We need a folding crop-spraying drone for contractors and growers who work small, broken-up fields: terraces, orchard edges, wet paddies where a tractor can't go. It carries 10 litres, and take-off mass with a full tank is 27.2 kg at most, because that's the class we're registering it in. It should hover for ten minutes at that mass. Dealers already charge 12-cell, 44.4 V packs, so it has to run on those. They also stock 110-015 flat-fan tips (0.59 l/min at 3 bar), and we want at least 4 litres a minute on the crop.

It rides in the back of a pickup with the chemicals, so folded, with everything on it, it has to fit a space 950 mm long, 750 wide and 750 high. One person with gloves on gets it ready without tools. While it's flying, a helper mixes the next load, and the turnaround between flights has to be quick for both liquid and battery. Expect pesticide, dust, sun, knocks from branches and a rinse with a hose every evening. Pilots put these down badly: assume three times its full weight on one side of the landing gear.

Plan on 3,000 a year. I want to build it for about US$2,500 including the battery, so spend on what flies and be mean with the rest. We have the usual shop for this trade: assembly lines, lathes, mills, saws, a press brake and a test bay. Our suppliers do castings, extrusions, composites, every common kind of plastic and rubber moulding, sheet metal and circuit boards, and we buy from the normal catalogues.

The designer's answer:

**What 27.2 kg asks for**

The full aircraft weighs 267 N. I put the hover at 3,700 W, or 83 A at 44.4 V, so ten minutes takes about 14 Ah. A 16 Ah pack covers it. The bad landing is 3 × 267 = 800 N on one skid. Four litres a minute needs seven of the dealers' tips. Eight give an even layout and 8 × 0.59 = 4.7 l/min.

**Six rotors rather than four**

Six rotors lift 44.5 N each in hover, four would lift 66.7 N. With the same 610 mm propeller, torque follows thrust: 1.25 N m for six and 1.9 N m for four. A motor with a 15 mm stator is rated at 1.2 N m continuous, and with a full tank six rotors ask 4% more than that. I therefore pay for an 18 mm stator, which by its length bears 1.2 × 18 / 15 = 1.44 N m continuous, with a peak of 2.4 N m. Four rotors would ask about 30% more than the continuous figure, so four are out. If one of six fails, the opposite one can idle and the other four work at 1.9 N m, below their peak but about 30% above continuous. Whether that brings it down under control needs a flight test.

**A fold that crosses itself**

The side arms reach 498 mm from their pivots. Hanging down they would strike the floor, because the body's datum stands only 468 mm up. They therefore fold flat along the body, where front and rear arms must pass each other. The rear hinges sit 52 mm higher than the front ones, and a collar with its screw lugs (31 mm from its axis) clears the neighbouring tube (15 mm).

The nose and tail arms can hang, if they are short. With 352 mm of reach and 44 mm of motor mount beyond, they end 62 mm above the floor. Spread, neighbouring propeller tips still pass 76 mm apart in plan.

**The tank drops through the body**

A fixed tank would keep the aircraft waiting while it is filled. The same tank slung wholly below the body would need legs about 230 mm longer for the same ground clearance, and the folded height would grow to about 850 mm. So the tank lifts out upward. Its sump passes between two beams, its crown rests on them, and a sprung pawl holds it. The helper swaps a full tank for an empty one. The liquid's centre lies about 20 mm behind the middle of the rotors, so trim changes little as it drains.

The battery drops into its own bay behind the tank, held by two hook-and-loop straps.

**Motor, bearings and arm**

The propeller sits directly on the motor, without a reducer. The 18 mm stator fits in a bell 75 mm across, with which the front motors clear the rear hinges when folded. At 180 rpm per volt the motor gives 60 / (2π × 180) = 0.053 N m per ampere, so 45 A gives the 2.4 N m peak. Thrust is then about 85 N. Two 10 × 22 × 6 mm bearings carry it easily (static rating about 1.3 kN each).

At the pivot that is 85 × 0.498 = 42 N m. The arm is a 30 × 27 mm carbon tube, with about 49 MPa in its net section at the rivet holes. Aluminium of the same size would add 0.39 kg over six arms, so carbon is worth its price here.

**One lock for six arms**

Each arm turns on an M6 bolt set 22 mm off the tube's axis. Spread, the tube lies in a half sleeve on the fixed knuckle, and a collar screws over both halves. An over-centre latch would be quicker, but adds levers and springs that dirt can jam. The collar travels 28 mm in 3.5 turns and wedges on an 8 degree cone, which takes up play and wear. An O-ring rubbing on the tube keeps it from running back.

The half sleeve is 5.7 mm thick at its root. Taken alone it is weakest on the nose and tail arms, which bend it across its open side: 85 × 352 × 11.5 / 10,400 = 33 MPa. Damp glass-filled nylon breaks at about 100 MPa, but heat, fatigue and the thread's grooves must still be worked out. All six arms share one arm root and one collar half, which saves moulds.

**Liquid from a tank that lifts away**

The outlet is at the foot of the sump, far below any frame. A clear outside hose rises from there to a sprung valve under the crown. When the tank is seated, a pin in the front frame's cup lifts the valve's poppet 4 mm; when the tank leaves, the valve shuts. A bought diaphragm pump feeds four bars through push-in tees and 8 mm hoses. Air enters through a rubber umbrella valve in the cap.

Each bar carries two nozzles 207 mm apart below a side arm. A silicone sleeve in its hanger bends when a branch hits it. The bars also fold up on friction swivels, which the rear ones need to clear the front arms.

**Power and wiring**

Full throttle draws 6 × 45 A plus 3 A, or 273 A, through a 300 A keyed connector. Half the motors plug into a rear board. The rest are fed through the beams by two cable pairs, each with 69 A on 85 A terminals. Plus and minus lie side by side, to keep their field off the compass. Motor leads run inside the arms.

**Moulds where they pay, saw cuts elsewhere**

At 3,000 a year, moulded PA6-GF30 frames cost less than carbon plates joined by machined blocks, because hinge seats, bosses and battery bay come out in one shot. They need ribs, draft and slides. Knuckles, leg fittings and spray fittings follow the same route. The covers are red ASA on sponge seals.

The beams are 30 × 50 × 4 mm aluminium box, sawn and tapped. The pair weighs about 1 kg; carbon would be lighter, but the cost aim decides. Legs, skids and spray tubes are sawn aluminium too, and the battery tray is laser cut and bent. The polyethylene tank is rotationally moulded, since that tool is cheap and forms the hollow handle and neck with the body.

**Landing on one skid**

Two legs then share 800 N. Leaning 15 degrees, each bends below its crossbar with 400 × sin 15° × 0.163 m = 17 N m. In 20 × 1.5 mm tube that is 45 MPa, or 50 MPa with the thrust along the leg; the bolt hole there lies on the neutral axis. With no help from the crossbar, a leg would see 400 × sin 15° × 0.379 m = 39 N m at its socket, or about 110 MPa, which 6063-T6 still bears: it yields at about 170 MPa.

**Assembly and service**

Beams plug into both frames. Tray, guides, knuckles and pump follow, then the landing gear, the finished arms and the spray bars. Boards, avionics and covers go on next, then the propellers, with tank and battery last. In the field, tank, battery and plug come out by hand from above. An arm comes off at its pivot bolt, once its leads and hose are unplugged.

**Check against the brief**

- Ten litres: to be tested. I estimate 11.2 litres to the brim; about 0.2 litre stays below the outlet.
- 27.2 kg: to be tested. I estimate 16.6 kg dry, so 26.6 kg with ten litres. To the brim it would be 27.8 kg, so the tank needs a 10-litre mark, which it lacks.
- Ten minutes: to be tested, for motors and battery. A full hover asks 1.25 N m of the motors' 1.44 N m continuous. On my estimate of the power, 16 Ah / 83 A = 11.6 minutes to an empty pack, so ten minutes leave about 13% in it.
- 44.4 V packs: met for voltage, with 12 cells. Whether the dealers' packs fit the bay, 182 × 88 × 104 mm, and its plug isn't shown: the buyer must give their size, mass and plug, and the bay must follow.
- Folded size: met, at 827 × 676 × 673 mm over blade keepers, nozzles and tank handle.
- Four litres a minute: to be tested. The tips pass 4.7 at 3 bar, but the pump's 5 l/min must hold at that pressure.
- No tools, quick turnaround: met for tools, since collars, straps, pawl and plug work by hand; the time is to be tested with gloves.
- Hose rinse, chemicals, dust and sun: to be tested. Covers and battery socket are sealed, and the frames have drains, but water can enter through the knuckles beside the motor leads; they need seals. Branches: the spray bars give way; arms and propellers need a knock test.
- Landing: to be tested. The legs hold on paper; the moulded sockets and tees need a drop test.
- US$2,500 at 3,000 a year: not costed, which must be done before release. Moulded frames, sawn aluminium, shared arm parts, hand folding and catalogue fittings serve it.

A weak spot that stays open: the front arms must be spread before the rear ones, with the rear bars folded up and the front propellers turned aside. The buyer has yet to say whether that order will do; otherwise hinges and bar hangers must change.

Two more need care:

- The motors' continuous torque is 15% above what a full hover asks, but I reckon it from the stator's length. Before release, a hot hover test must show that this margin is enough.
- There is no stop button, and one that works without the radio has to be worked out; as drawn, the pilot disarms by radio and then pulls the battery plug. The instructions must have that plug out before anyone touches the tank, an arm or a propeller, and the flight controller is set to stop the rotors after touchdown if the radio fails.

design.py (build123d, millimetres) builds the pieces and their assembly, and ends with product, the parts list, where each made piece names the folder of its shop programs. Its other words: bodies: what moves as one, the first standing still; joins: how the copies of a body hold; joints: a tree, each at 0 in the pose drawn; stops: copies that meet at the end of a range; followers: pushed along until they touch; springs: their two ends; cables: drawn only; order: each copy with the way it comes from, and how far; show: about six seconds of the product at work; limbs: a latch, tab or flap that bends as part of its piece; carries: the load of its use; yearly: how many are made in a year; spec: the ratings, loads, sizes and flows of such a product; drives: what moves each axis; tools: tool points with their payload; balances: it walks, flies, swims or balances. Part 1 of 4:

FILE: design.py
"""Folding six-rotor crop sprayer, 10 litres. It stands folded. Sizes are in the body's frame: x to the right, y to the nose."""
import math
from collections import defaultdict

from build123d import *


X, Y, Z = Vector(1, 0, 0), Vector(0, 1, 0), Vector(0, 0, 1)
SIDES = (1, -1)
CUT = Mode.SUBTRACT

# ---- Mouldings and holes
WALL, RIB, SKIN = 3, 1.6, 2
DRAFT, RIB_DRAFT = 1, 0.6
PLAY = 0.1
M3_CLEAR, M4_CLEAR, M6_PIVOT, INSERT_D, INSERT_L = 3.4, 4.5, 6.1, 4, 4
PILOT_29, PILOT_39, BOSS_D = 2.3, 3.1, 8.5
G18, G14 = (9.73, 0.907), (13.16, 1.337)  # ISO 228 pipe threads: diameter, pitch

# ---- Body. Its datum lies between the four side hinges, at the height of the beams' middle.
BODY_Z = 468
BEAM_X, BEAM_W, BEAM_H, BEAM_WALL = 111, 30, 50, 4  # the wall gives M4 a diameter of thread
BEAM_FRONT, BEAM_REAR = 150, -170
BEAM_IN, BEAM_OUT, BEAM_TOP = BEAM_X - BEAM_W / 2, BEAM_X + BEAM_W / 2, BEAM_H / 2
BELLY, ROOF = -BEAM_TOP - WALL, BEAM_TOP + WALL + 1
BEAM_PLAY = 0.6  # in width and in height, for the scatter of extrusion and moulding
FRONT_FACE, REAR_FACE = 84, -102
FRONT_PLAN = [(130, 80), (130, 178), (95, 288), (0, 319)]
FRONT_RIM = [(60, 34), (178, 34), (339, 78)]  # y, z
FRONT_CHIN = [(0, 317, 68), (93, 287, 60), (0, 254, BELLY)]
DECK, DECK_PLAN = -2, [(100, 85), (100, 175), (69, 175), (69, 235)]
DECK_CELLS, DECK_BAYS = [(92.4, 86.5), (92.4, 172), (66, 172), (66, 196.2)], [(66, 197.8), (66, 232)]
DECK_BAND, KNOCK_OUT_AT, CHIN_DISC_AT = [(44, 147), (49, 142), (72, 142), (72, 164), (49, 164), (44, 159)], (74, 97), (92, 250)
DECK_RIBS_X, DECK_RIBS_Y = range(-55, 56, 22), range(109, 176, 22)
REAR_PLAN = [(129.5, -98), (129.5, -228), (66, -264), (59, -289), (0, -297)]
REAR_RIM, REAR_RIB_TOP = 56, 14
REAR_BELLY = [(-90, BELLY), (-173, BELLY), (-232, -2), (-310, -2)]  # y, z
REAR_CHIN = [(0, -297, 48), (0, -262, -20), (59, -289, 48)]
KEEL_W, KEEL_Z = 76, -20
BAY_X, BAY_REAR = 93, -197
DRAIN_D, FRONT_DRAINS, REAR_DRAINS = 4, [(82, 222), (37, 239)], [(111, -179), (56, -205), (82, -205)]  # at the low points of both tubs
FEED_D, FEED_HOLE, FEED_BORE = 6.5, 18, 15
SEAL_W, SEAL_T, SEAL_GAP = 3, 2, 1.3  # sponge strip under both shells; their bosses set the gap
SPRUE_D, REAR_SPRUE = 4.5, (0, -239, REAR_RIM + SEAL_GAP)  # the rear frame is filled through this post
FRONT_SEAL = [(129, 84.5), (129, 178), (93.5, 287), (0, 317)]
REAR_SEAL = [(BAY_X, BAY_REAR), (BAY_X, REAR_FACE), (129, REAR_FACE), (129, -228), *REAR_PLAN[2:]]
FRONT_SHELL_SCREWS = [(s * x, y, z) for x, y, z in ((BEAM_X, 120, 34), (50, 284, 66), (108, 205, 43.5)) for s in SIDES]
REAR_SHELL_SCREWS = [(s * x, y, REAR_RIM) for x, y in ((BEAM_X, -108), (70, -246), (138, -203)) for s in SIDES]
SHELL_HOLE = 4  # M3, with room for the scatter of two mouldings between screws that stand far apart
FRONT_SHELL_FACETS = [
    [(0, 85, 34), (129, 85, 34), (0, 153, 144)],
    [(129, 85, 34), (72, 142, 115), (40, 135, 115)],
    [(129, 85, 34), (129, 178, 34), (53, 160, 142)],
    [(129, 178, 34), (93.5, 287, 64), (40, 165, 142)],
    [(93.5, 287, 64), (0, 317, 72), (0, 165, 144)]]
REAR_SHELL_TOP, HUMP_TOP = 81, 96
REAR_SHELL_FACETS = [
    [(129, -228, 56), (129, -102, 56), (112, -102, 81)],
    [(66, -264, 56), (129, -228, 56), (112, -221, 81)],
    [(129, -102, 56), (0, -102, 56), (0, -103, 81)],
    [(0, 0, REAR_SHELL_TOP), (1, 0, REAR_SHELL_TOP), (0, 1, REAR_SHELL_TOP)],
    [(0, -270, 56), (60, -270, 56), (0, -258, 81)]]
HUMP_FACETS = [
    [(44, -290, 56), (44, -200, 56), (39, -200, 96)],
    [(0, -297, 56), (44, -291, 56), (39, -276, 96)],
    [(44, -200, 70), (0, -200, 70), (0, -238, 96)],
    [(0, 0, HUMP_TOP), (1, 0, HUMP_TOP), (0, 1, HUMP_TOP)]]
PLUG_WELL_X, PLUG_WELL_Y = 27, -230  # the battery's plug stands in this well, which drains into the bay

# ---- Folds. In a hinge's own frame z is the pivot, x the spread arm, and the arm folds toward -y.
ARM_D, ARM_WALL, ARM_OFF = 30, 1.5, 22
HINGE_X, HINGE_Y, HINGE_Z, SPREAD = 161, 200, 26, 17
END_HINGE_Y, END_HINGE_Z = 285, -10
SIDE_REACH, END_REACH, SIDE_FOLD, END_FOLD = 498, 352, 90 + SPREAD, 90  # spread, the side motors are 1460 apart and the end motors 1274
PLUG, PLUG_L, PLUG_R, PLUG_WALL = 42, 50, 3, 3.8
GATE_ROOM = 0.2  # between a plug's end and the floor of its seat, for the gate's stub
SIDE_PLUG, END_PLUG = Rot(0, 0, -SPREAD) * Pos(-9, 18, 0), Pos(0, ARM_OFF, 0)  # a plug runs along its -x, square to the body
LUG_HALF, HOUSE = 30, PLUG / 2 + WALL
FRONT_LUG = [(-17, 25), (-53, 25), (-53, -41), (-59, -41), (-59, -68), (-22, -67), (1.5, -35)]  # about the plug
REAR_LUG = [(-17, 25), (-53, 25), (-53, -25), (-24, -25), (-24, -62), (-19, -62), (1.5, -35)]
LUG_CELLS, LUG_RIBS = [(-19, 22), (-50.5, 22), (-50.5, -22), (-5, -22)], (-30, -40)
FRONT_GUSSET = [(-4.5, -24), (-50.5, -24), (-50.5, -43.5), (-56.5, -43.5), (-56.5, -65), (-23, -64.5), (-1.3, -34.5)]
REAR_GUSSET = [(-4.5, -24), (-22.6, -24), (-22.6, -60), (-19.8, -60), (-0.8, -34.5)]
SIDE_SCREW_X, END_SCREW_X, KNUCKLE_SCREW_OFF = -22, -38, 11
CHEEK_R, CHEEK_IN, CHEEK_OUT, EYE_R = 9, 17, 21.5, 7
PIVOT_WASHER = (12, 2.8, 1.6)  # diameter, width, thickness
LOCK_D, LOCK_LEAD, LOCK_DEPTH, LOCK_PLAY, LOCK_START = 41, 8, 1.7, 0.25, 88  # two starts, so that both halves of the collar are alike
CONE_FROM, CONE_GAP, CONE_END, CONE_SLOPE, GROOVE_FROM = 12, (15.2, 16.8), 23, math.tan(math.radians(8)), 22
STUB_R, STUB_COVE = 20.8, 6
ARM_AXIS = Plane((0, ARM_OFF, 0), Y, X).location
LOCK_FROM, STUB_END, RING_FROM, RING_END = 14, 41.5, 42, 59
LOCK_TURN = 360 * (RING_FROM - LOCK_FROM) / LOCK_LEAD
RIVET_AT, RIVET_D, RIVET_HEAD, RIVET_SEAT = 51, 3.2, 6.7, 17.3
FIN_HEEL, FIN_Z, BUMPER_T, BUMPER_L = 277, END_HINGE_Z - 39, 4, 15
FIN_TIP = END_HINGE_Y + ARM_OFF - LOCK_D / 2 - BUMPER_T
COLLAR_D, COLLAR_L, COLLAR_FLUTES = 47, 54, range(-48, 49, 12)
COLLAR_SCREW_X, COLLAR_SCREW_ZS, COLLAR_LUGS, COLLAR_RING_Z = 25.5, (7, 30), (5, 9), 50.7
CLIP_FRONT, CLIP_REAR, CLIP_W, CLIP_BASE, CLIP_SCREW, CLIP_MOUTH, CLIP_T = 103, -121, 15, (36, 24), 13, 26, 4
CLIP_STRUT, HOSE_CLIP_BORE = 2.5, ARM_D - 0.5
CLIP_REACH, JAW_HEEL, JAW_SPRING = HINGE_X + ARM_OFF - BEAM_OUT, (13.3, 7), 6.5
HOSE_CLIP_AT, HOSE_OFF, HOSE_D, MAIN_HOSE_D = 230, 21, 8, 12
CLIP_EYE = (BEAM_OUT + 8.5, -5.7)  # x, z: each rear hose is threaded between the struts of a rear arm clip

# ---- Propulsion set. Its origin is where the motor's axis meets the tube's; x points away from the body.
TUBE_END, CLAMP_END, CLAMP_SCREWS, CLAMP_Z = -34, -80, (-73, -59), -22
MOUNT_W, MOUNT_TOP, LAMP_X, CLAMP_D, LOCATOR_X = 44, 40, 38, 37, -66
STATOR_D, STATOR_H, STATOR_Z, SLOTS, MAGNETS = 62, 18, 45, 24, 28
BELL_D, BELL_TOP, SHAFT_D = 75, 76, 10
BEARING_D, BEARING_W, BEARING_ZS = 22, 6, (40, 60)  # 6900 bearings
BLADE_OFF, BLADE_Z, BLADE_ROOT, TOE_IN, WASHER_T = 20, 86, 8, 2, 1
HUB_SEAT, HUB_TOP = BLADE_Z - BLADE_ROOT / 2 - WASHER_T, BLADE_Z + BLADE_ROOT / 2 + WASHER_T
HUB_PLATE, HUB_SCREWS = 2.5, [(i * 8, j * 6.5) for i in SIDES for j in SIDES]
# station, chord, pitch angle, thickness, rise
BLADE_ROWS = [(12, 14, 0, 6, -0.3), (36, 38, 13, 6, 5.5), (62, 49, 17, 5, 8.5), (90, 48, 15.5, 4.3, 8.5), (120, 45, 13.5, 3.7, 8.5),
              (152, 42, 12, 3.2, 8.5), (185, 38.5, 10.5, 2.6, 8.5), (218, 34, 9, 2.1, 8.5), (252, 28, 8, 1.6, 8.5), (285, 19, 7, 1.2, 8.5)]
KEEPER_AT, KEEPER_T, KEEPER_SLOT = 216, 24, (59.5, 7)
KEEPER_SHAPE = [(-46, 0), (-38, -12), (42, -15), (57, 0), (55, 18), (44, 23), (10, 23), (-34, 14)]

# ---- Landing gear
LEG_D, LEG_WALL, LEG_LEAN, LEG_YS = 20, 1.5, 15, (120, -140)
SLEEVE_D, SLIT, EAR_T, EAR_OFF = 26.5, 2, 3.25, 17
FOOT_PLATE, FOOT_SCREWS, SOCKET_L, LEG_SEAT, LEG_PIN = (34, 52, 3), (16, 40), 54, 6, 36
SOCKET_CLAMPS, SOCKET_OFF = (28, 46), -2
SKID_Z, SKID_L, SKID_Y, FOAM_D, FOAM_L = 22, 586, -10, 44, 135
TEE_HALF, TEE_BRANCH, TEE_SEAT, TEE_CLAMP = 21, 44, 15, 35
DRILL_POINT = 59
LEG_RUN = (BODY_Z + BELLY - SKID_Z) / math.cos(math.radians(LEG_LEAN))
LEG_L, CROSS_AT = LEG_RUN - LEG_SEAT - TEE_SEAT, 270
CROSS_L = 2 * (BEAM_X + SOCKET_OFF + CROSS_AT * math.sin(math.radians(LEG_LEAN)) - TEE_SEAT)
PIN_SEAT = SLEEVE_D / 2 + 1.25

# ---- Tank and its valve
TANK_WALL, TANK_R, TANK_COVE, SUMP_Z = 3, 8, 2, -294
GUIDE_Y, GUIDE_T, GUIDE_SCREW, GROOVE_X = -10, 8, 13, 87
CATCH_W, CATCH_ROOT, CATCH_SPRING, CATCH_TIP, CATCH_POCKET = 14, 26, 7, 60, (20, 18, 5)
CATCH_BACK = [(20, 0), (24, 0), (55, 8), (74, -8), (79, -8)]  # down from the guide's middle, toward the tank
CATCH_FACE = [(79, -5.7), (75, -5.7), (CATCH_TIP + 0.1, 7), (CATCH_TIP, 12.5), (CATCH_TIP - 1, 12.5), (23.7, 2.3), (20, 2.3)]
# the sump stands back from the valve over its whole width
SUMP_PLAN = [(0, -88.5), (78, -86), (95, -72), (95, GUIDE_Y - 22), (GROOVE_X, GUIDE_Y - 12), (GROOVE_X, GUIDE_Y + 12), (98, GUIDE_Y + 26), (78, 28.5), (0, 31)]
# a point of each facet and the way that it faces
CROWN_FACETS = [((0, 0, BEAM_TOP), (0, 0, -1)), ((0, -99.5, 0), (0.03, -1, 0)), ((134, -80, 57), (1, -1, 0.45)),
                ((135, 0, 57), (1, 0, -0.15)), ((135, 0, 57), (1, 0, 0.52)),
                ((0, 14, 173), (0.1, 0.36, 1)), ((0, 124, 130), (0.03, 1, 0)), ((0, 78, BEAM_TOP), (0.03, 1, -0.5)),
                ((134, 52, 57), (1, 1, 0.1))]
CROWN_STEP = [((0, 0, 143), (0.1, 0, 1)), ((0, 4, 143), (0.1, -1, 0.6))]  # the shelf under the handle, and its rise to the neck
PANEL = [(-66, 16), (26, 12), (56, 62), (26, 80), (-62, 72)]  # on the crown's flank: along it, up it
HANDLE, HANDLE_PATH = (24, 18), [(-86, 125), (-86, 196), (25, 196), (25, 150)]  # it leaves the hand 93 by 44
NECK = Pos(0, 78, 150) * Rot(-20, 0, 0)
NECK_D, NECK_ROOT_D, NECK_STEP, NECK_H, NECK_PITCH = 78, 72, 6, 28, 5
NECK_RIDGE, NECK_THREAD_Z, NECK_SEAT, CAP_PLAY = 1.9, 13.5, 9.5, 0.3
CAP_BORE = NECK_D + 2 * (NECK_RIDGE + CAP_PLAY)
CAP_D, CAP_SKIRT, LINER_T, LINER_SQUEEZE, GASKET_T, SQUEEZE = 88, 22, 3, 1, 2, 0.3
CAP_RELIEF, CAP_LEDGE, CAP_GROOVE = 1.5 * NECK_PITCH, 0.3, 1.4
CAP_GASKET = (CAP_BORE + 0.6, 6)  # diameter, width
VENTS, VENT_D, VENT_CIRCLE, UMBRELLA_D = 4, 2, 11, 16  # air enters the tank through these holes, past the breather's umbrella
BOSS_X, BOSS_Z, BOSS_PILOT, BOSS_H, BOSS_SNOUT = -45, SUMP_Z + 20, 17, 8, 16
PORT_D, PORT_CORE, PORT_TAP = 19, 11.7, 7.5
HEAD_H, HEAD_D, HEAD_PORT, HEAD_LEAD, HEAD_TAP = 28, 30, (-22, 0, -12), 2, 10
VALVE_Z = BEAM_TOP - HEAD_H
VALVE_Y, VALVE_THREAD, VALVE_PITCH, VALVE_TOP, VALVE_TIP, VALVE_SEAT, VALVE_LIFT = 54, 24, 1.5, 8, -28, -4, 4
VALVE_FLATS, VALVE_FLANGE_T, VALVE_GASKET_D, SPIGOT_D, VALVE_BORE, VALVE_ROOM = 32, 5, 31, 17.8, 7.5, 15.3
PITCHES = dict([(3, 0.5), (4, 0.7), G18, G14, (VALVE_THREAD, VALVE_PITCH)])
RING_GROOVE_D, RING_GROOVE_W, RING_GROOVE_Z = 15, 3, -23
POPPET_D, POPPET_HEAD, POPPET_PILOT, POPPET_NECK, POPPET_STEM, POPPET_L = 13, 2.5, 10, 6.2, 4, 14.5
POPPET_CORD, POPPET_BEAD = 2.5, 7.2
POPPET_CONE = [(POPPET_STEM / 2, -4.5), (POPPET_BEAD / 2, -3.2)]
OUTLET_SCREWS = [(s * 11, 94) for s in SIDES]
PUMP_Y, PUMP_DROP, PUMP_PORT_X, PUMP_SCREWS = 126, 27, 64, [(s * 33, y) for y in (175, 197) for s in SIDES]
PORT_DROP, HOSE_TEE, TEE_EYE, TEE_WEB = 37, (110, 206), 12, 6

# ---- Spray bars, in the propulsion set's frame
ROD_X, ROD_Y, ROD_D, ROD_WALL, ADAPTER_SCREW = -26, 36, 14, 1, 14.5
SWIVEL_Z, JOURNAL_D, SWIVEL_HUB, SWIVEL_GAP, STOP_PIN_R, STOP_PIN_D, STOP_PIN_L = 11, 8, 5.1, 0.6, 7.3, 3, 5
DISC_SPRING, WIDE_WASHER = (16, 3.9, 0.4), (15, 4.85, 1.2)  # diameter, width, thickness
ROOT_D, ROOT_BORE, ROOT_L, ROOT_GRIP, BAR_Z, ROD_SEAT = 21, 13.6, 48, 10.5, -107, 8
BAR_SWING, ELBOW_LEAN, KEEPER_LIFT = 90, 8, 340
ROD_L = -BAR_Z - ROD_SEAT - ROOT_L + ROOT_GRIP
BAR_D, BAR_WALL, BAR_SEAT, BAR_LEGS, BAR_R, BAR_BEND = 12, 1, 12, (26, 22.5), 150, 14
CROSS_HALF, CROSS_TOP, CROSS_PORT, CROSS_BORE = 27, 24, 15, 8.8
HOLDER_SEAT, HOLDER_MOUTH, HOLDER_DROP, HOLDER_D = 7.5, 17.5, 15, 14

# ---- Battery bay and electronics
TRAY_T, TRAY_R, TRAY_Y, TRAY_L, TRAY_TOP, TRAY_SCREW = 1.5, 2, -138, 62, 9, 20
SLOT, TRAY_SLOTS, FENCE_SLOTS = (30, 6), (52, 20, 3, 3), (52, 20, 3, 2)
FENCE_SHAPE, FENCE_SCREW_Z, FENCE_SLOT_Z = [(92, 2), (92, BEAM_TOP), (122, BEAM_TOP), (122, 54)], 32, 30
BATTERY = (182, 88, 104)  # low enough to stay behind the rear shell
BATTERY_Y, BATTERY_PLAY, BAY_RIBS_X, BAY_RIB_FOOT, LEAD_Z = -150, 0.4, (28, 76), TRAY_TOP + 4, 70
STRAP_X, STRAP_W, STRAP_T, STRAP_LAP, STRAP_OPEN = 52, 20, 1.5, 70, 92
STRAP_Y, STRAP_IN, STRAP_R = 0.9, BATTERY[1] / 2 + 1.3, 1.5
STRAP_TOPS = (BATTERY[2] + STRAP_T + PLAY, BATTERY[2])  # under the outer end, under the inner end
BOARD_T, PLATE_T = 2, 2
VOLTS, MOTOR_AMPS, BRANCH_AMPS = 44.4, 45, {"pump": 2.5, "module": 0.4}  # at full throttle
FEED_AMPS = (3 * MOTOR_AMPS + sum(BRANCH_AMPS.values())) / 2
MAIN_BOARD, MAIN_BOARD_AT, STACK_PITCH, PLATE, STANDOFFS = (152, 104), (0, 158, 6), 92, 104, (15, 30)
MAIN_SOCKETS = [(s * 65, y) for s in SIDES for y in (45, -16, -28, -40)]
MAIN_OUTLETS = {"nose": 0, "front right": 2, "module": 3, "pump": 4, "front left": 6}
MAIN_TERMINALS = [(s * 65, y) for s in SIDES for y in (18, 32)]  # plus and minus on each side
REAR_BOARD, REAR_BOARD_AT, REAR_BOARD_SCREWS = (150, 29), (0, -216.5, 20), [(s * x, y) for s in SIDES for x, y in ((27, -9), (70, 9))]
REAR_SOCKETS = [(58, 0), (-58, 0), (-46, 0)]
REAR_FEEDS = [(s * 36, y) for s in SIDES for y in (5.5, -5.5)]
XT60_PITCH, XT60_SOCKET_H, XT60_TOP, TERMINAL_H = 7.2, 8, 24, 8
CONTACT_D, CONTACT_PITCH, CONTACT_L, INLET, INLET_NOSE = 10, 20, 14, (42, 22, 34), 10
SHROUD, SHROUD_L, CONTACT_SUNK = 13.8, 16, 3
XT60_HOLE, FEED_WIRE_HOLE, TERMINAL_HOLE, TERMINAL_PIN_HOLE, TERMINAL_PITCH, BOARD_HOLE = 4.5, 4.4, 4.3, 1.85, 4.435, 3.2
GNSS_Y, GNSS_Z, GNSS_D, GNSS_GLAND, GNSS_SCREWS = 266, 54, 50, 8, [(s * 19, -25) for s in SIDES]
GROMMET_AT, LOOP_HOLES = (-44, 220), [(-52, -244.5), (0, -216)]
GROMMET_HOLE, LOOP_SLOT = 18, (12, 18, 3)  # an XT60 plug passes each


# ================================================================ Shapes that many pieces use
def peg(d, start, way, length, draft=0):
    """A round from start along way; with draft it narrows as it goes."""
    plane = Plane(Vector(start), z_dir=way)
    if draft:
        return Solid.make_cone(d / 2, d / 2 - length * math.tan(math.radians(draft)), length, plane)
    return Solid.make_cylinder(d / 2, length, plane)


def brick(xs, ys, zs):
    """A block between two values on each axis."""
    return Solid.make_box(*(abs(b - a) for a, b in (xs, ys, zs)), Plane((min(xs), min(ys), min(zs))))


def whole(half):
    """A symmetric outline from its right half."""
    return half + [(-x, y) for x, y in reversed(half) if x]


def outline(points, inset=0, radius=0):
    """A closed sketch through the points, set in and with its corners rounded."""
    turn = sum(a[0] * b[1] - b[0] * a[1] for a, b in zip(points, points[1:] + points[:1]))
    with BuildSketch() as sketch:
        Polygon(*(points if turn > 0 else points[::-1]), align=None)
        if inset:
            offset(amount=-inset, kind=Kind.INTERSECTION)
        if radius:
            fillet(sketch.vertices(), radius)
    return sketch.sketch


def prism(sketch, start, end, draft=0, plane=Plane.XY):
    """A sketch extruded from one height over the plane to another; with draft it narrows as it goes."""
    base = Plane(plane.offset(start).origin, z_dir=plane.z_dir * (end - start))
    solid = Solid.extrude(plane.offset(start) * sketch.face(), plane.z_dir * (end - start))
    walls = [face for face in solid.faces() if abs(face.normal_at().dot(base.z_dir)) < 0.5]
    return solid.draft(walls, base, draft) if draft else solid


def turned(profile, axis=Axis.Z, arc=360):
    """A profile of (radius, height) points revolved about z, or of (length, radius) points about x."""
    with BuildPart() as part:
        revolve(Plane.XZ * outline(profile), axis, arc)
    return part.part


def cells(points, xs, ys, start, end):
    """The drafted pockets that ribs at xs and ys leave inside an outline."""
    with BuildSketch() as sketch:
        add(outline(points))
        for x in xs:
            with Locations((x, 0)):
                Rectangle(RIB, 900, mode=CUT)
        for y in ys:
            with Locations((0, y)):
                Rectangle(900, RIB, mode=CUT)
    return [prism(face, start, end, RIB_DRAFT) for face in sketch.faces() if face.area > 25]


def facet(a, b, c):
    """The plane through three corners, which run anticlockwise as seen from outside."""
    return Plane(Vector(a), z_dir=(Vector(b) - Vector(a)).cross(Vector(c) - Vector(a)))


def both_sides(planes):
    """Each plane, and its mirror image if it leans sideways."""
    flip = lambda v: Vector(-v.X, v.Y, v.Z)
    return planes + [Plane(flip(p.origin), z_dir=flip(p.z_dir)) for p in planes if abs(p.z_dir.X) > 1e-6]


def faceted(planes, radius, inset=0, floor=0):
    """A symmetric body under flat facets with rounded creases; inset gives the room inside its wall."""
    with BuildPart() as part:
        add(brick((-400, 400), (-400, 400), (floor, 400)))
        for plane in both_sides(planes):
            split(bisect_by=plane.offset(-radius), keep=Keep.BOTTOM)
        offset(amount=radius - inset, kind=Kind.ARC)
    return part.part


def bores(holes):
    """The rounds that a list of (mouth, way, diameter, depth) takes out."""
    return [peg(d, Vector(at) - way, way, depth + 1) for at, way, d, depth in holes]


def hexagon(flats):
    with BuildSketch() as sketch:
        RegularPolygon(flats / 2, 6, major_radius=False)
    return sketch.sketch


def pad(width, length, radius, at=(0, 0)):
    with BuildSketch() as sketch:
        with Locations(at):
            RectangleRounded(width, length, radius) if radius else Rectangle(width, length)
    return sketch.sketch


def tube(d, wall, length, holes=()):
    with BuildPart() as part:
        with BuildSketch():
            Circle(d / 2)
            Circle(d / 2 - wall, mode=CUT)
        extrude(amount=length)
        if holes:
            add(bores(holes), mode=CUT)
    return part.part


def thread_turns(lead, foot, tip, land, start, turns, starts=1, angle=37):
    """The turns of a coarse thread with 30 degree flanks, from the radius foot to a land at the radius tip."""
    wide = land / 2 + abs(tip - foot) * math.tan(math.radians(30))
    with BuildPart() as turn:
        sweep(Plane.XZ * outline([(foot, -wide), (tip, -land / 2), (tip, land / 2), (foot, wide)]), Edge.make_helix(lead, lead, foot), is_frenet=True)
    return [Pos(0, 0, start + k * lead) * Rot(0, 0, angle + 360 * n / starts) * turn.part for k in range(turns) for n in range(starts)]


def raised(seats):
    """Where a shell's screw seats lie once it stands on its seal."""
    return [(x, y, z + SEAL_GAP) for x, y, z in seats]


def side_hinge(side, end):
    """The frame of a side arm's hinge in the body; end is 1 at the front, where the hinges lie lower."""
    spread = Vector(side * math.cos(math.radians(SPREAD)), end * math.sin(math.radians(SPREAD)))
    return Plane((side * HINGE_X, end * HINGE_Y, -end * HINGE_Z), spread, Z * side * end).location


def end_hinge(end):
    return Plane((0, end * END_HINGE_Y, END_HINGE_Z), Y * end, X * end).location


def pair(shapes):
    """Shapes of the right side together with those of the left."""
    return [*shapes, *(shape.mirror(Plane.YZ) for shape in shapes)]


# ================================================================ Frames
def plug_taper(play, reach):
    """A knuckle's plug, or with play its seat, drawn on by reach."""
    size = PLUG + 2 * (play + reach * math.tan(math.radians(RIB_DRAFT)))
    return prism(pad(size, size, PLUG_R + (size - PLUG) / 2), reach, -PLUG_L, RIB_DRAFT, Plane.YZ)


def lug_frame(side, end):
    return side_hinge(side, end) * SIDE_PLUG


def cable_window(y, z, width, height):
    return prism(pad(width, height, 4, (y, z)), -PLUG_L + 1, -PLUG_L - 6, 3, Plane.YZ)


def beam_socket(face, end, clip_y):
    """The seat of the right beam, with the notch where the arm clip bears on it."""
    way = math.copysign(1, end - face)
    grown = 2 * (abs(end - face) + 1) * math.tan(math.radians(RIB_DRAFT))
    seat = pad(BEAM_W + BEAM_PLAY + grown, BEAM_H + BEAM_PLAY + grown, 0, (BEAM_X, BEAM_PLAY / 2))
    notch = pad(8, CLIP_BASE[1] + 2, 0, (BEAM_OUT + 3, 0))
    return [prism(seat, way - face, -end, RIB_DRAFT, Plane.XZ), prism(notch, way - face, -clip_y - way * (CLIP_BASE[0] / 2 + 0.5), RIB_DRAFT, Plane.XZ)]


def foot_screws(y):
    return [(BEAM_X + i * FOOT_SCREWS[0] / 2, y + j * FOOT_SCREWS[1] / 2) for i in SIDES for j in SIDES]


def beam_lands(face, end):
    """Level strips along the screws in the drafted seat. The beam lies on the lower ones and shaves a thin crush rib on each upper one; ramps lead it in."""
    ramp = lambda z: [(face, BEAM_TOP + 1.4), (face + math.copysign(6, end - face), z), (end, z), (end, BEAM_TOP + 2), (face, BEAM_TOP + 2)]
    return [prism(outline([(y, k * z) for y, z in ramp(BEAM_TOP + gap)]), x - half, x + half, plane=Plane.YZ)
            for x in (BEAM_X - FOOT_SCREWS[0] / 2, BEAM_X + FOOT_SCREWS[0] / 2) for k, half, gap in ((-1, 3, 0), (1, 3.5, BEAM_PLAY / 2), (1, 0.5, 0))]


def drains(spots, top):
    return pair([peg(DRAIN_D, (x, y, BELLY), Z, top - BELLY, DRAFT) for x, y in spots])


def arm_stop(end, bottom):
    """The fin under an end socket, which carries the rubber stop of the hanging arm"""
    shape = [(234, -11), (274, -11), (275, -19), (FIN_TIP, END_HINGE_Z - LOCK_FROM), (FIN_TIP, FIN_Z), (FIN_HEEL, FIN_Z), (242, bottom), (234, bottom)]
    with BuildPart() as fin:
        add(prism(outline([(end * y, z) for y, z in shape]), -WALL, WALL, plane=Plane.YZ))
        add(prism(outline(whole([(2.55, end * 230), (2, end * 290)])), 0, FIN_Z, RIB_DRAFT), mode=Mode.INTERSECT)
    return fin.part


def above_front_rim():
    return prism(outline([*FRONT_RIM, (FRONT_RIM[-1][0], 300), (FRONT_RIM[0][0], 300)]), -300, 300, plane=Plane.YZ)


def front_cores():
    """What the slides of the front frame form: right hinge, nose hinge, right beam."""
    return ([lug_frame(1, 1) * s for s in (plug_taper(PLAY, 40), cable_window(2, 10, 24, 15))],
            [end_hinge(1) * END_PLUG * s for s in (plug_taper(PLAY, 30), cable_window(4, 0, 22, 24))],
            [*beam_socket(FRONT_FACE, BEAM_FRONT, CLIP_FRONT), prism(pad(22, 20, 4, (BEAM_X, 11)), 1 - BEAM_FRONT, -6 - BEAM_FRONT, 3, Plane.XZ)])


def make_front_frame():
    rim, chins, lug = FRONT_RIM[0][1], both_sides([facet(*FRONT_CHIN)]), lug_frame(1, 1)
    nose_z, hood_y, seats = END_HINGE_Z + ARM_OFF, END_HINGE_Y - PLUG_L - WALL, raised(FRONT_SHELL_SCREWS)
    with BuildPart() as hull:
        add(prism(outline(whole(FRONT_PLAN)), BELLY, 80, DRAFT))
        for plane in (*chins, Plane.XZ.offset(-FRONT_FACE)):
            split(bisect_by=plane, keep=Keep.BOTTOM)
    with BuildPart() as room:
        add(prism(outline(whole([(130, FRONT_FACE - 0.5), *FRONT_PLAN[1:]]), inset=WALL), 80, BELLY + WALL, RIB_DRAFT))
        for plane in chins:
            split(bisect_by=plane.offset(-WALL), keep=Keep.BOTTOM)
    with BuildPart() as frame:
        add(hull.part)
        add([room.part, above_front_rim()], mode=CUT)
        # raised deck, beam housings, hood over the nose hinge, ribs in the nose
        add(prism(outline(whole(DECK_PLAN)), BELLY, DECK, RIB_DRAFT))
        add(pair([prism(outline([(BAY_X - 1, 80), (135, 80), (135, BEAM_FRONT + WALL), (BAY_X - 1, BEAM_FRONT + WALL)]), BELLY, rim, RIB_DRAFT)]))
        add(prism(outline(whole([(HOUSE + 1, hood_y - 0.5), (HOUSE + 1, 320)])), BELLY, nose_z + HOUSE, RIB_DRAFT))
        add(pair([prism(pad(2.9, 90, 0, (x, y)), BELLY, 40, RIB_DRAFT) for x, y in ((50, 278), (67.5, 278))]))
        add([peg(BOSS_D, at, -Z, at[2] - BELLY, -RIB_DRAFT) for at in seats[2:4]])
        add(hull.part, mode=Mode.INTERSECT)
        # corner lugs, smooth above and ribbed below
        add(pair([lug * prism(outline(FRONT_LUG), BELLY + HINGE_Z, end, RIB_DRAFT) for end in (HOUSE, -LUG_HALF)]))
        add(pair([lug * c for c in cells(LUG_CELLS, LUG_RIBS, (0,), -LUG_HALF, -HOUSE)
                  + cells(FRONT_GUSSET, (-16, *LUG_RIBS), (-38, -52), -LUG_HALF, HOUSE - WALL)]), mode=CUT)
        add(cells(whole(DECK_CELLS), DECK_RIBS_X, DECK_RIBS_Y, BELLY, DECK - WALL) + cells(whole(DECK_BAYS), DECK_RIBS_X[2:4], (), BELLY, DECK - WALL), mode=CUT)
        add(cells(whole([(HOUSE - 2, hood_y + WALL), (HOUSE - 2, 275)]), (0,), (), BELLY, nose_z - HOUSE), mode=CUT)
        add(pair(cells([(BEAM_IN - 0.5, 87), (BEAM_OUT + 0.5, 87), (BEAM_OUT + 0.5, BEAM_FRONT), (BEAM_IN - 0.5, BEAM_FRONT)], (BEAM_X,), (109, 120, 131), rim, ROOF)), mode=CUT)
        # band and oval knock-outs under the deck, round seats on the chin and on the lugs
        add([prism(outline(whole(DECK_BAND)), DECK - WALL + 0.2, DECK - WALL - 1, 5), *pair([prism(pad(28, 14, 6.5, KNOCK_OUT_AT), DECK - WALL + 0.2, DECK - WALL - 0.8, 5)])])
        disc = chins[0].intersect(Axis(CHIN_DISC_AT, Z))
        add(pair([peg(16, disc - chins[0].z_dir * 0.2, chins[0].z_dir, 1, 50)]))
        add(pair([lug * peg(11, (SIDE_SCREW_X + 2, 0, HOUSE), -Z, 0.6, 10)]), mode=CUT)
        # bosses for shell, board, receiver tray, pump, outlet socket and hose tees
        stack = [(i * STACK_PITCH / 2, MAIN_BOARD_AT[1] + j * STACK_PITCH / 2, MAIN_BOARD_AT[2]) for i in SIDES for j in SIDES]
        add([peg(BOSS_D, at, -Z, at[2] - ROOF + 1, -DRAFT) for at in seats[:2]] + [peg(BOSS_D, at, -Z, at[2] - DECK + 1, -RIB_DRAFT) for at in seats[4:]])
        add([peg(BOSS_D, at, -Z, at[2] - DECK + 1, -DRAFT) for at in stack])
        tray = [(x, GNSS_Y + y, GNSS_Z - SKIN) for x, y in (*GNSS_SCREWS, (0, 14))]
        add([peg(d, at, -Z, at[2] - nose_z - HOUSE + 1, -DRAFT) for at, d in zip(tray, (6.5, 6.5, 4))])
        add([peg(BOSS_D, (x, y, BELLY), Z, DECK - BELLY - 1, -RIB_DRAFT) for x, y in PUMP_SCREWS + OUTLET_SCREWS])
        eyes = [(s * (HOSE_TEE[0] + TEE_EYE), HOSE_TEE[1] + TEE_EYE, BELLY - PORT_DROP + TEE_WEB / 2) for s in SIDES]
        add([peg(BOSS_D - 2, at, Z, 1 - HINGE_Z - HOUSE - at[2], -DRAFT) for at in eyes])
        hinge, nose, beam = front_cores()
        add([*pair(hinge), *nose, *pair(beam), *drains(FRONT_DRAINS, BELLY + WALL)], mode=CUT)
        add([peg(INSERT_D - 0.02, at, -Z, at[2] - DECK - 2.5, RIB_DRAFT) for at in seats[4:]], mode=CUT)
        add([*pair(beam_lands(FRONT_FACE, BEAM_FRONT)), arm_stop(1, BELLY)])
        add(bores([*((at, -Z, INSERT_D, 6.5) for at in seats[:2] + seats[4:] + stack), *((at, -Z, INSERT_D, 24) for at in seats[2:4]),
                   *((at, -Z, PILOT_29, 12) for at in tray[:2]), ((*GROMMET_AT, DECK), -Z, GROMMET_HOLE, WALL + 1),
                   *(((x, y, BELLY), Z, PILOT_39, 22) for x, y in PUMP_SCREWS + OUTLET_SCREWS), *((at, Z, PILOT_29, 11.5) for at in eyes)]), mode=CUT)
        add(pair([*(peg(M4_CLEAR, (x, y, BELLY), Z, ROOF - BELLY) for x, y in foot_screws(LEG_YS[0])),
                  *(lug * peg(M3_CLEAR, (SIDE_SCREW_X, k * KNUCKLE_SCREW_OFF, -HOUSE), Z, 2 * HOUSE) for k in SIDES),
                  peg(M3_CLEAR, (KNUCKLE_SCREW_OFF, END_HINGE_Y + END_SCREW_X, nose_z - HOUSE), Z, 2 * HOUSE)]), mode=CUT)
    return frame.part


def battery_bay(grown, start, end, draft):
    return prism(outline(whole([(BAY_X + grown, -60), (BAY_X + grown, BAY_REAR - grown)])), start, end, draft)


def bay_ribs():
    """Tapered ribs that lead the pack into its place: behind it, beside it and at its front corners"""
    side, rear, front = BATTERY[0] / 2 + BATTERY_PLAY, *(BATTERY_Y - k * (BATTERY[1] / 2 + BATTERY_PLAY) for k in SIDES)
    ribs = [*((pad(3.6, 4, 0, (x, rear - 2)), BELLY, Vector(x, rear), Y) for x in BAY_RIBS_X),
            *((pad(3, 3, 0, (side + 1.5, y)), BAY_RIB_FOOT, Vector(side, y), -X) for y in (BATTERY_Y - 14, front - 14)),
            (pad(14, 3.2, 0, (BAY_X - 5.5, front + 1.6)), BAY_RIB_FOOT, Vector(side, front), -Y)]
    return pair([prism(plan, foot, REAR_RIM - 1, RIB_DRAFT).split(Plane(at + Z * (REAR_RIM - 12), z_dir=way + Z * 0.15), Keep.BOTTOM) for plan, foot, at, way in ribs])


def rear_cores():
    """What the slides of the rear frame form: left hinge, tail hinge, right beam with the notch for the tray."""
    notch = pad(10, TRAY_TOP - BELLY + 8, 0, (BEAM_IN - 4.2, (TRAY_TOP + BELLY) / 2 - 2))
    return ([lug_frame(-1, -1) * s for s in (plug_taper(PLAY, 40), cable_window(4, 0, 18, 24))],
            [end_hinge(-1) * END_PLUG * s for s in (plug_taper(PLAY, 30), cable_window(-2, 0, 16, 24))],
            [*beam_socket(REAR_FACE, BEAM_REAR, CLIP_REAR), prism(notch, -1 - REAR_FACE, -BEAM_REAR, RIB_DRAFT, Plane.XZ)])


def make_rear_frame():
    chins, lug = both_sides([facet(*REAR_CHIN)]), lug_frame(-1, -1)
    tail_z, hood_y, seats = END_HINGE_Z + ARM_OFF, -END_HINGE_Y + PLUG_L + WALL, raised(REAR_SHELL_SCREWS)
    below = prism(outline([*REAR_BELLY, (REAR_BELLY[-1][0], -60), (REAR_BELLY[0][0], -60)]), -200, 200, plane=Plane.YZ)
    with BuildPart() as hull:
        add([prism(outline(whole(REAR_PLAN)), HINGE_Z, end, RIB_DRAFT) for end in (REAR_RIM, BELLY)])
        add(below, mode=CUT)
        add(prism(outline(whole([(KEEL_W / 2, -190), (KEEL_W / 2, -285)])), 0, KEEL_Z, 3))
        for plane in (*chins, Plane((0, REAR_FACE, 0), z_dir=Y)):
            split(bisect_by=plane, keep=Keep.BOTTOM)
    with BuildPart() as room:
        add(prism(outline(whole([(129.5, REAR_FACE), *REAR_PLAN[1:]]), inset=WALL - 0.3), REAR_RIM, BELLY, RIB_DRAFT))
        add(Pos(0, 0, WALL) * below, mode=CUT)
        for plane in chins:
            split(bisect_by=plane.offset(-WALL), keep=Keep.BOTTOM)
    with BuildPart() as frame:
        add(hull.part)
        add(room.part, mode=CUT)
        # wall of the battery bay, beam housings, hinge housings, hood over the tail hinge, ribs, bosses
        add(battery_bay(WALL + 0.5, BELLY, REAR_RIM, RIB_DRAFT))
        add(pair([prism(outline([(BAY_X, -98), (135, -98), (135, BEAM_REAR - WALL), (BAY_X, BEAM_REAR - WALL)]), BELLY, ROOF, RIB_DRAFT)]))
        add(pair([lug * prism(outline(LUG_CELLS, inset=-3.4), BELLY - HINGE_Z, LUG_HALF, RIB_DRAFT)]))
        add(prism(outline(whole([(HOUSE + 1, hood_y + 0.3), (HOUSE + 1, -300)])), KEEL_Z, tail_z + HOUSE, RIB_DRAFT))
        add(prism(outline(whole([(KEEL_W / 2 - 0.8, BAY_REAR - 1), (KEEL_W / 2 - 0.8, hood_y - 1)])), BELLY, 1.2, RIB_DRAFT))
        add(pair([prism(pad(2.4, 100, 0, (x, -248)), BELLY, REAR_RIB_TOP, RIB_DRAFT) for x in (42.5, 70)]
                 + [prism(pad(77, 2.4, 0, (61.5, y)), BELLY, REAR_RIB_TOP, RIB_DRAFT) for y in (-233.5, -256)]))
        board = [Vector(REAR_BOARD_AT) + Vector(at) for at in REAR_BOARD_SCREWS]
        add([peg(BOSS_D - 1.5, at, -Z, at.Z - BELLY, -RIB_DRAFT) for at in board])
        add([peg(BOSS_D, at, -Z, REAR_RIM - BELLY, -RIB_DRAFT) for at in REAR_SHELL_SCREWS[:4]])
        add(hull.part, mode=Mode.INTERSECT)
        add(battery_bay(0, REAR_RIM, BELLY, RIB_DRAFT), mode=CUT)
        # corner lugs, ribbed on both sides, and the ribbed keel
        add(pair([lug * prism(outline(REAR_LUG), 0, k * LUG_HALF, RIB_DRAFT) for k in SIDES]))
        add(pair([lug * c for c in cells(LUG_CELLS, LUG_RIBS, (0,), LUG_HALF, HOUSE) + cells(LUG_CELLS, LUG_RIBS, (0,), BELLY - HINGE_Z, -HOUSE)
                  + [c for k in SIDES for c in cells(REAR_GUSSET, (), (-38,), k * LUG_HALF, k * WALL / 2 - 9)]]), mode=CUT)
        add(cells(whole([(34, -200.5), (34, hood_y)]), (-22, -9, 9, 22), (), KEEL_Z, -2), mode=CUT)
        add(pair(cells([(HOUSE, hood_y - WALL), (34, hood_y - WALL), (34, -262), (HOUSE, -262)], (), (), KEEL_Z, -2)), mode=CUT)
        add(cells(whole([(HOUSE - 2, hood_y - WALL), (HOUSE - 2, -270)]), (0,), (-240, -254), KEEL_Z, tail_z - HOUSE), mode=CUT)
        add([prism(pad(*LOOP_SLOT, at), 2, -2.5) for at in LOOP_HOLES], mode=CUT)
        hinge, tail, beam = rear_cores()
        add([*pair(hinge), *tail, *pair(beam), *drains(REAR_DRAINS, 0)], mode=CUT)
        add([*pair(beam_lands(REAR_FACE, BEAM_REAR)), arm_stop(-1, KEEL_Z), *bay_ribs(), *(peg(BOSS_D - 0.5, at, -Z, 8, -RIB_DRAFT) for at in seats)])
        add(peg(SPRUE_D, REAR_SPRUE, -Z, REAR_SPRUE[2] - tail_z - HOUSE + 0.5, -DRAFT))
        add([*(peg(INSERT_D - PLAY, at, -Z, depth, RIB_DRAFT) for at, depth in zip(REAR_SHELL_SCREWS, (20, 20, 24, 24))),
             *(peg(5.5, (x, y, -3), Z, 32, RIB_DRAFT) for x, y, _ in REAR_SHELL_SCREWS[2:4])], mode=CUT)
        add(bores([*((at, -Z, INSERT_D, 6.5) for at in seats), *((at, -Z, PILOT_29, 18) for at in board),
                   *(((at.X, at.Y, -14), Z, 4, 13.5) for at in board[1::2]),
                   *(((s * BEAM_X, REAR_FACE, FENCE_SCREW_Z), -Y, PILOT_29, 9) for s in SIDES)]), mode=CUT)
        add(pair([*(peg(M4_CLEAR, (x, y, BELLY), Z, ROOF - BELLY) for x, y in foot_screws(LEG_YS[1])), peg(FEED_HOLE, (BEAM_X, LEG_YS[1], 0), Z, ROOF),
                  *(lug * peg(M3_CLEAR, (SIDE_SCREW_X, k * KNUCKLE_SCREW_OFF, -HOUSE), Z, 2 * HOUSE) for k in SIDES),
                  peg(M3_CLEAR, (KNUCKLE_SCREW_OFF, -END_HINGE_Y - END_SCREW_X, tail_z - HOUSE), Z, 2 * HOUSE)]), mode=CUT)
    return frame.part


BEAM_TAPS = [*(((x - BEAM_X, y, k * BEAM_TOP), Z * -k, 4, BEAM_WALL + 1.5) for leg in LEG_YS for x, y in foot_screws(leg) for k in SIDES),
             *(((BEAM_W / 2, y + k * CLIP_SCREW, 0), -X, 4, BEAM_WALL + 1.5) for y in (CLIP_FRONT, CLIP_REAR) for k in SIDES),
             *(((-BEAM_W / 2, TRAY_Y + k * TRAY_SCREW, 0), X, 4, BEAM_WALL + 1.5) for k in SIDES),
             *(((-BEAM_W / 2, GUIDE_Y, k * GUIDE_SCREW), X, 4, BEAM_WALL + 1.5) for k in SIDES)]
BEAM_HOLES = [((0, LEG_YS[1], k * BEAM_TOP), Z * -k, FEED_HOLE, BEAM_WALL + 1) for k in SIDES]


def make_side_beam():
    """Alike above and below, so that it serves on both sides."""
    with BuildPart() as beam:
        with BuildSketch(Plane.XZ.offset(-BEAM_FRONT)):
            RectangleRounded(BEAM_W, BEAM_H, BEAM_WALL + 0.5)
            RectangleRounded(BEAM_W - 2 * BEAM_WALL, BEAM_H - 2 * BEAM_WALL, 0.5, mode=CUT)
        extrude(amount=BEAM_FRONT - BEAM_REAR)
        add(bores(BEAM_TAPS + BEAM_HOLES), mode=CUT)
    return beam.part


# ================================================================ Shells
def screw_wells(seats, grown):
    """The wells in which a shell's screws sit, or with grown the walls round them."""
    return [peg(8 + 2 * grown, (x, y, z + SKIN - grown), Z, 60, -2) for x, y, z in seats]


def make_front_shell():
    planes = [facet(*corners) for corners in FRONT_SHELL_FACETS]
    with BuildPart() as room:
        add(faceted(planes, 5, SKIN, floor=20))
        add(screw_wells(FRONT_SHELL_SCREWS, SKIN), mode=CUT)
    with BuildPart() as shell:
        add(faceted(planes, 5, floor=20))
        add(room.part, mode=CUT)
        add(above_front_rim(), mode=Mode.INTERSECT)
        add(screw_wells(FRONT_SHELL_SCREWS, 0) + bores((at, Z, SHELL_HOLE, SKIN + 1) for at in FRONT_SHELL_SCREWS), mode=CUT)
    return shell.part


def inlet_nose(grown=0):
    """The outline of the battery socket's nose, keyed by two bevels at minus."""
    x, y = INLET[0] / 2 - SEAL_W, INLET[1] / 2 - SEAL_W
    return outline([(x, -y), (x, y), (3 - x, y), (-x, y - 3), (-x, 3 - y), (3 - x, -y)], inset=-grown)


def inlet_window():
    return Pos(*REAR_BOARD_AT[:2]) * prism(inlet_nose(0.3), REAR_RIM, REAR_RIM + SKIN)


def make_rear_shell():
    bodies = [[facet(*corners) for corners in facets] for facets in (REAR_SHELL_FACETS, HUMP_FACETS)]
    opening, well = whole([(BAY_X, -60), (BAY_X, BAY_REAR)]), whole([(PLUG_WELL_X, BAY_REAR + 10), (PLUG_WELL_X, PLUG_WELL_Y)])
    brim = whole([(120, -146), (129, -148), (153, -183), (135, -242.5), (104, -242.5), *REAR_PLAN[2:]])
    with BuildPart() as room:
        add([faceted(planes, 4, SKIN, floor=48) for planes in bodies])
        add([prism(outline(opening, inset=-SKIN - 1), 110, 40, DRAFT), prism(outline(well, inset=-SKIN), 110, 40, DRAFT), *screw_wells(REAR_SHELL_SCREWS, SKIN)], mode=CUT)
    with BuildPart() as shell:
        add([faceted(planes, 4, floor=48) for planes in bodies])
        add(prism(outline(brim), REAR_RIM, REAR_RIM + SKIN, 5))  # wings over the corner lugs
        add([room.part, prism(outline(opening, inset=-1), 110, 40, DRAFT), prism(outline(well), 110, REAR_RIM + SKIN, DRAFT), inlet_window()], mode=CUT)
        split(bisect_by=Plane.XY.offset(REAR_RIM))
        add(screw_wells(REAR_SHELL_SCREWS, 0) + bores((at, Z, SHELL_HOLE, SKIN + 1) for at in REAR_SHELL_SCREWS), mode=CUT)
    return shell.part


def make_front_seal():
    with BuildPart() as seal:
        add(prism(outline(whole(FRONT_SEAL), radius=4), 20, 90))
        add([prism(outline(whole(FRONT_SEAL), inset=SEAL_W, radius=1), 20, 90), Pos(0, 0, SEAL_T) * above_front_rim()], mode=CUT)
        add(above_front_rim(), mode=Mode.INTERSECT)
    return seal.part


def make_rear_seal():
    with BuildPart() as seal:
        add(prism(outline(whole(REAR_SEAL)), REAR_RIM, REAR_RIM + SEAL_T))
        add([prism(outline(whole(REAR_SEAL), inset=SEAL_W), REAR_RIM, REAR_RIM + SEAL_T), *(peg(BOSS_D - 0.4, at, Z, SEAL_T) for at in REAR_SHELL_SCREWS[:2])], mode=CUT)
    return seal.part


# ================================================================ Battery bay, guides, plates
def make_battery_tray():
    with BuildPart() as tray:
        with BuildSketch(Plane.XZ):
            with Locations((0, BELLY + 50)):
                RectangleRounded(2 * BEAM_IN, 100, TRAY_R + TRAY_T)
                RectangleRounded(2 * (BEAM_IN - TRAY_T), 100 - 2 * TRAY_T, TRAY_R, mode=CUT)
        extrude(amount=TRAY_L / 2, both=True)
        split(bisect_by=Plane.XY.offset(TRAY_TOP), keep=Keep.BOTTOM)
        with BuildSketch(Plane.XY.offset(BELLY)):
            with GridLocations(*TRAY_SLOTS):
                SlotOverall(*SLOT)
        extrude(amount=TRAY_T, mode=CUT)
        with BuildSketch(Plane.YZ):
            with GridLocations(2 * TRAY_SCREW, 0, 2, 1):
                Circle(M4_CLEAR / 2)
        extrude(amount=BEAM_IN, both=True, mode=CUT)
    return tray.part


def make_battery_fence():
    """The slotted wall between battery and tank, drawn flat."""
    with BuildPart() as fence:
        with BuildSketch():
            add(outline(whole(FENCE_SHAPE), radius=2))
            with Locations((0, FENCE_SLOT_Z)), GridLocations(*FENCE_SLOTS):
                SlotOverall(*SLOT, mode=CUT)
            with Locations(*((s * BEAM_X, FENCE_SCREW_Z) for s in SIDES)):
                Circle(M3_CLEAR / 2, mode=CUT)
        extrude(amount=TRAY_T)
    return fence.part


def make_battery_strap():
    """Double-sided hook and loop tape round pack and tray, lapped on top; the pack stands on z = 0"""
    with BuildPart() as strap:
        for k, top in zip(SIDES, STRAP_TOPS):
            with BuildSketch(Plane.YZ):
                with Locations((0, (top - TRAY_T) / 2)):
                    RectangleRounded(2 * (STRAP_IN + STRAP_T), top + TRAY_T + 2 * STRAP_T, STRAP_R + STRAP_T)
                    RectangleRounded(2 * STRAP_IN, top + TRAY_T, STRAP_R, mode=CUT)
                add(outline([(0, -9), (k * 60, -9), (k * 60, top + 9), (-k * STRAP_LAP / 2, top + 9), (-k * STRAP_LAP / 2, 9), (0, 9)]), mode=Mode.INTERSECT)
            extrude(amount=STRAP_W / 2, both=True)
    return strap.part


def make_tank_guide():
    """A key that runs in the tank's groove."""
    with BuildPart() as guide:
        add(prism(pad(31, BEAM_H - 2, 6), 0, GUIDE_T, 25))
        add(prism(pad(25, 13, 3), 0, GUIDE_T - 2.5, 20), mode=CUT)
        for k in SIDES:
            add(prism(pad(19, 10, 3, (0, k * GUIDE_SCREW)), GUIDE_T, WALL, 2), mode=CUT)
            add(peg(M4_CLEAR, (0, k * GUIDE_SCREW, 0), Z, GUIDE_T), mode=CUT)
    return guide.part


def make_tank_latch():
    """The right guide. Its pawl stands 3.5 mm over a square ledge of the tank until a finger draws the tab outward"""
    with BuildPart() as latch:
        add([make_tank_guide(), prism(outline(CATCH_BACK + CATCH_FACE), -CATCH_W / 2, CATCH_W / 2, plane=Plane.YZ)])
    return latch.part


def make_electronics_plate():
    with BuildPart() as plate:
        with BuildSketch():
            RectangleRounded(PLATE, PLATE, 5)
            with GridLocations(STACK_PITCH, STACK_PITCH, 2, 2):
                Circle(M3_CLEAR / 2, mode=CUT)
        extrude(amount=PLATE_T)
    return plate.part


def make_distribution_board():
    with BuildPart() as board:
        with BuildSketch():
            Rectangle(*MAIN_BOARD)
            with GridLocations(STACK_PITCH, STACK_PITCH, 2, 2):
                Circle(BOARD_HOLE / 2, mode=CUT)
            with Locations(*MAIN_SOCKETS), GridLocations(XT60_PITCH, 0, 2, 1):
                Circle(XT60_HOLE / 2, mode=CUT)
            with Locations(*MAIN_TERMINALS):
                Circle(TERMINAL_HOLE / 2, mode=CUT)
                with GridLocations(TERMINAL_PITCH, TERMINAL_PITCH, 3, 3):
                    Circle(TERMINAL_PIN_HOLE / 2, mode=CUT)
        extrude(amount=BOARD_T)
    return board.part

def make_connector_board():
    with BuildPart() as board:
        with BuildSketch():
            Rectangle(*REAR_BOARD)
            with Locations(*REAR_BOARD_SCREWS):
                Circle(BOARD_HOLE / 2, mode=CUT)
            with Locations(*REAR_SOCKETS), GridLocations(0, XT60_PITCH, 1, 2):
                Circle(XT60_HOLE / 2, mode=CUT)
            with GridLocations(CONTACT_PITCH, 0, 2, 1):
                Circle(CONTACT_D / 2, mode=CUT)
            with Locations(*REAR_FEEDS):
                Circle(FEED_WIRE_HOLE / 2, mode=CUT)
        extrude(amount=BOARD_T)
    return board.part


def make_receiver_tray():
    """Two screws beside the receiver set its heading, and a notch in the rim takes the receiver's gland"""
    with BuildPart() as tray:
        add([peg(GNSS_D + 4, (0, 0, 0), Z, 2 * SKIN, DRAFT), *(prism(pad(9, 16, 4, (x, y + 3.5)), 0, SKIN, DRAFT) for x, y in GNSS_SCREWS)])
        add([peg(GNSS_D + 0.3, (0, 0, SKIN), Z, SKIN, -5), prism(pad(GNSS_GLAND + 0.2, 10, 0, (0, -GNSS_D / 2)), SKIN, 2 * SKIN, -5)], mode=CUT)
        add([peg(M3_CLEAR, at, Z, SKIN) for at in GNSS_SCREWS], mode=CUT)
    return tray.part


# ================================================================ Folding joint
def cone_r(x):
    return LOCK_D / 2 + (CONE_END - x) * CONE_SLOPE


def lock_cone(end):
    """The outline over the cone, on which the collar wedges, and over the crests of the lock thread. A groove in the cone takes grit."""
    (near, far), r = CONE_GAP, LOCK_D / 2
    return [(CONE_FROM, cone_r(CONE_FROM)), (near, cone_r(near)), (near + 0.2, r - 0.3), (far - 0.2, r - 0.3), (far, cone_r(far)), (CONE_END, r), (end - 2, r), (end, r - 2)]


def lock_grooves(end):
    """They run half a turn past the tight collar's ridges, so that the cone alone stops it."""
    turns = math.ceil((end - GROOVE_FROM + 1) / LOCK_LEAD)
    return [ARM_AXIS * groove for groove in thread_turns(LOCK_LEAD, LOCK_D / 2 + 0.6, LOCK_D / 2 - LOCK_DEPTH, 1.1, GROOVE_FROM, turns, 2, LOCK_START)]


SIDE_PLUG_HOLES = [((SIDE_SCREW_X, i * KNUCKLE_SCREW_OFF, k * PLUG / 2), Z * -k, INSERT_D, 6) for k in SIDES for i in SIDES]
END_PLUG_HOLES = [((END_SCREW_X, k * PLUG / 2, i * KNUCKLE_SCREW_OFF), Y * -k, INSERT_D, 6) for k in SIDES for i in SIDES]


def pivot_hole(plug):
    return plug.inverse().position + Z * CHEEK_OUT, -Z, M6_PIVOT, 2 * CHEEK_OUT


def knuckle_cores(plug):
    """The hollow of the plug, the cable hole in its front wall and the gap of the fork."""
    hinge, inner = plug.inverse(), PLUG - 2 * PLUG_WALL - 0.6
    hollow = prism(pad(inner, inner, 2.5), -PLUG_L, 12, RIB_DRAFT, Plane.YZ).split(Plane(hinge * Plane.YZ.offset(-WALL).location), Keep.BOTTOM)
    pivot, mouth = hinge.position, (hinge * Pos(0, ARM_OFF, 0)).position
    hole = peg(ARM_D - 5, mouth + X * 5, -X, 13, DRAFT).split(Plane(hinge * Plane.YZ.location), Keep.BOTTOM)
    return hollow, hole, brick((pivot.X - CHEEK_R - 0.5, pivot.X + CHEEK_R + 1), (-40, pivot.Y + 12), (-CHEEK_IN, CHEEK_IN))


def knuckle(plug, holes):
    """The fixed half of a fold, built about its hollow plug: a fork for the pivot and half of the lock's cone and thread."""
    hinge, trough = plug.inverse(), ARM_D / 2 + PLAY
    stub = [(-11, trough), (-11, STUB_R - 3), (-1, STUB_R), (CONE_FROM - 0.3, STUB_R - 0.4), *lock_cone(STUB_END), (STUB_END, trough + 0.45)]
    with BuildSketch() as cove:
        add(pad(STUB_COVE + 0.5, STUB_COVE + 0.5, 0, (STUB_COVE / 2 - 0.75, ARM_OFF - STUB_COVE / 2 + 0.75)))
        with Locations((STUB_COVE - PLAY, ARM_OFF - STUB_COVE + PLAY)):
            Circle(STUB_COVE, mode=CUT)
    with BuildPart() as part:
        add(plug_taper(0, 12))
        split(bisect_by=Plane(hinge * Plane.YZ.location), keep=Keep.BOTTOM)
        plan = section(section_by=Plane.XY, mode=Mode.PRIVATE)
        add(prism(plan, 0, PLUG, RIB_DRAFT).fuse(prism(plan, 0, -PLUG, RIB_DRAFT)), mode=Mode.INTERSECT)
        add([hinge * peg(2 * CHEEK_R, (0, 0, k * CHEEK_IN), Z * k, CHEEK_OUT - CHEEK_IN, DRAFT) for k in SIDES])
        add(hinge * Pos(0, ARM_OFF, 0) * Rot(180, 0, 0) * turned(stub, Axis.X, 180))
        add([hinge * prism(cove.sketch, k * (trough + PLAY), k * (STUB_R - PLAY)) for k in SIDES])
        add(knuckle_cores(plug), mode=CUT)
        add(brick((-PLUG_L - 1, GATE_ROOM - PLUG_L), (-PLUG, PLUG), (-PLUG, PLUG)), mode=CUT)
        for groove in lock_grooves(STUB_END):
            add(hinge * groove, mode=CUT)
        if holes:
            add(bores([*holes, pivot_hole(plug)]), mode=CUT)
    return part.part


def make_side_knuckle():
    return knuckle(SIDE_PLUG, SIDE_PLUG_HOLES)


def make_end_knuckle():
    return knuckle(END_PLUG, END_PLUG_HOLES)


ROOT_HOLES = [((0, 0, CHEEK_IN), -Z, M6_PIVOT, 2 * CHEEK_IN), *(((RIVET_AT, ARM_OFF, k * RIVET_SEAT), Z * -k, RIVET_D + PLAY, WALL) for k in SIDES)]
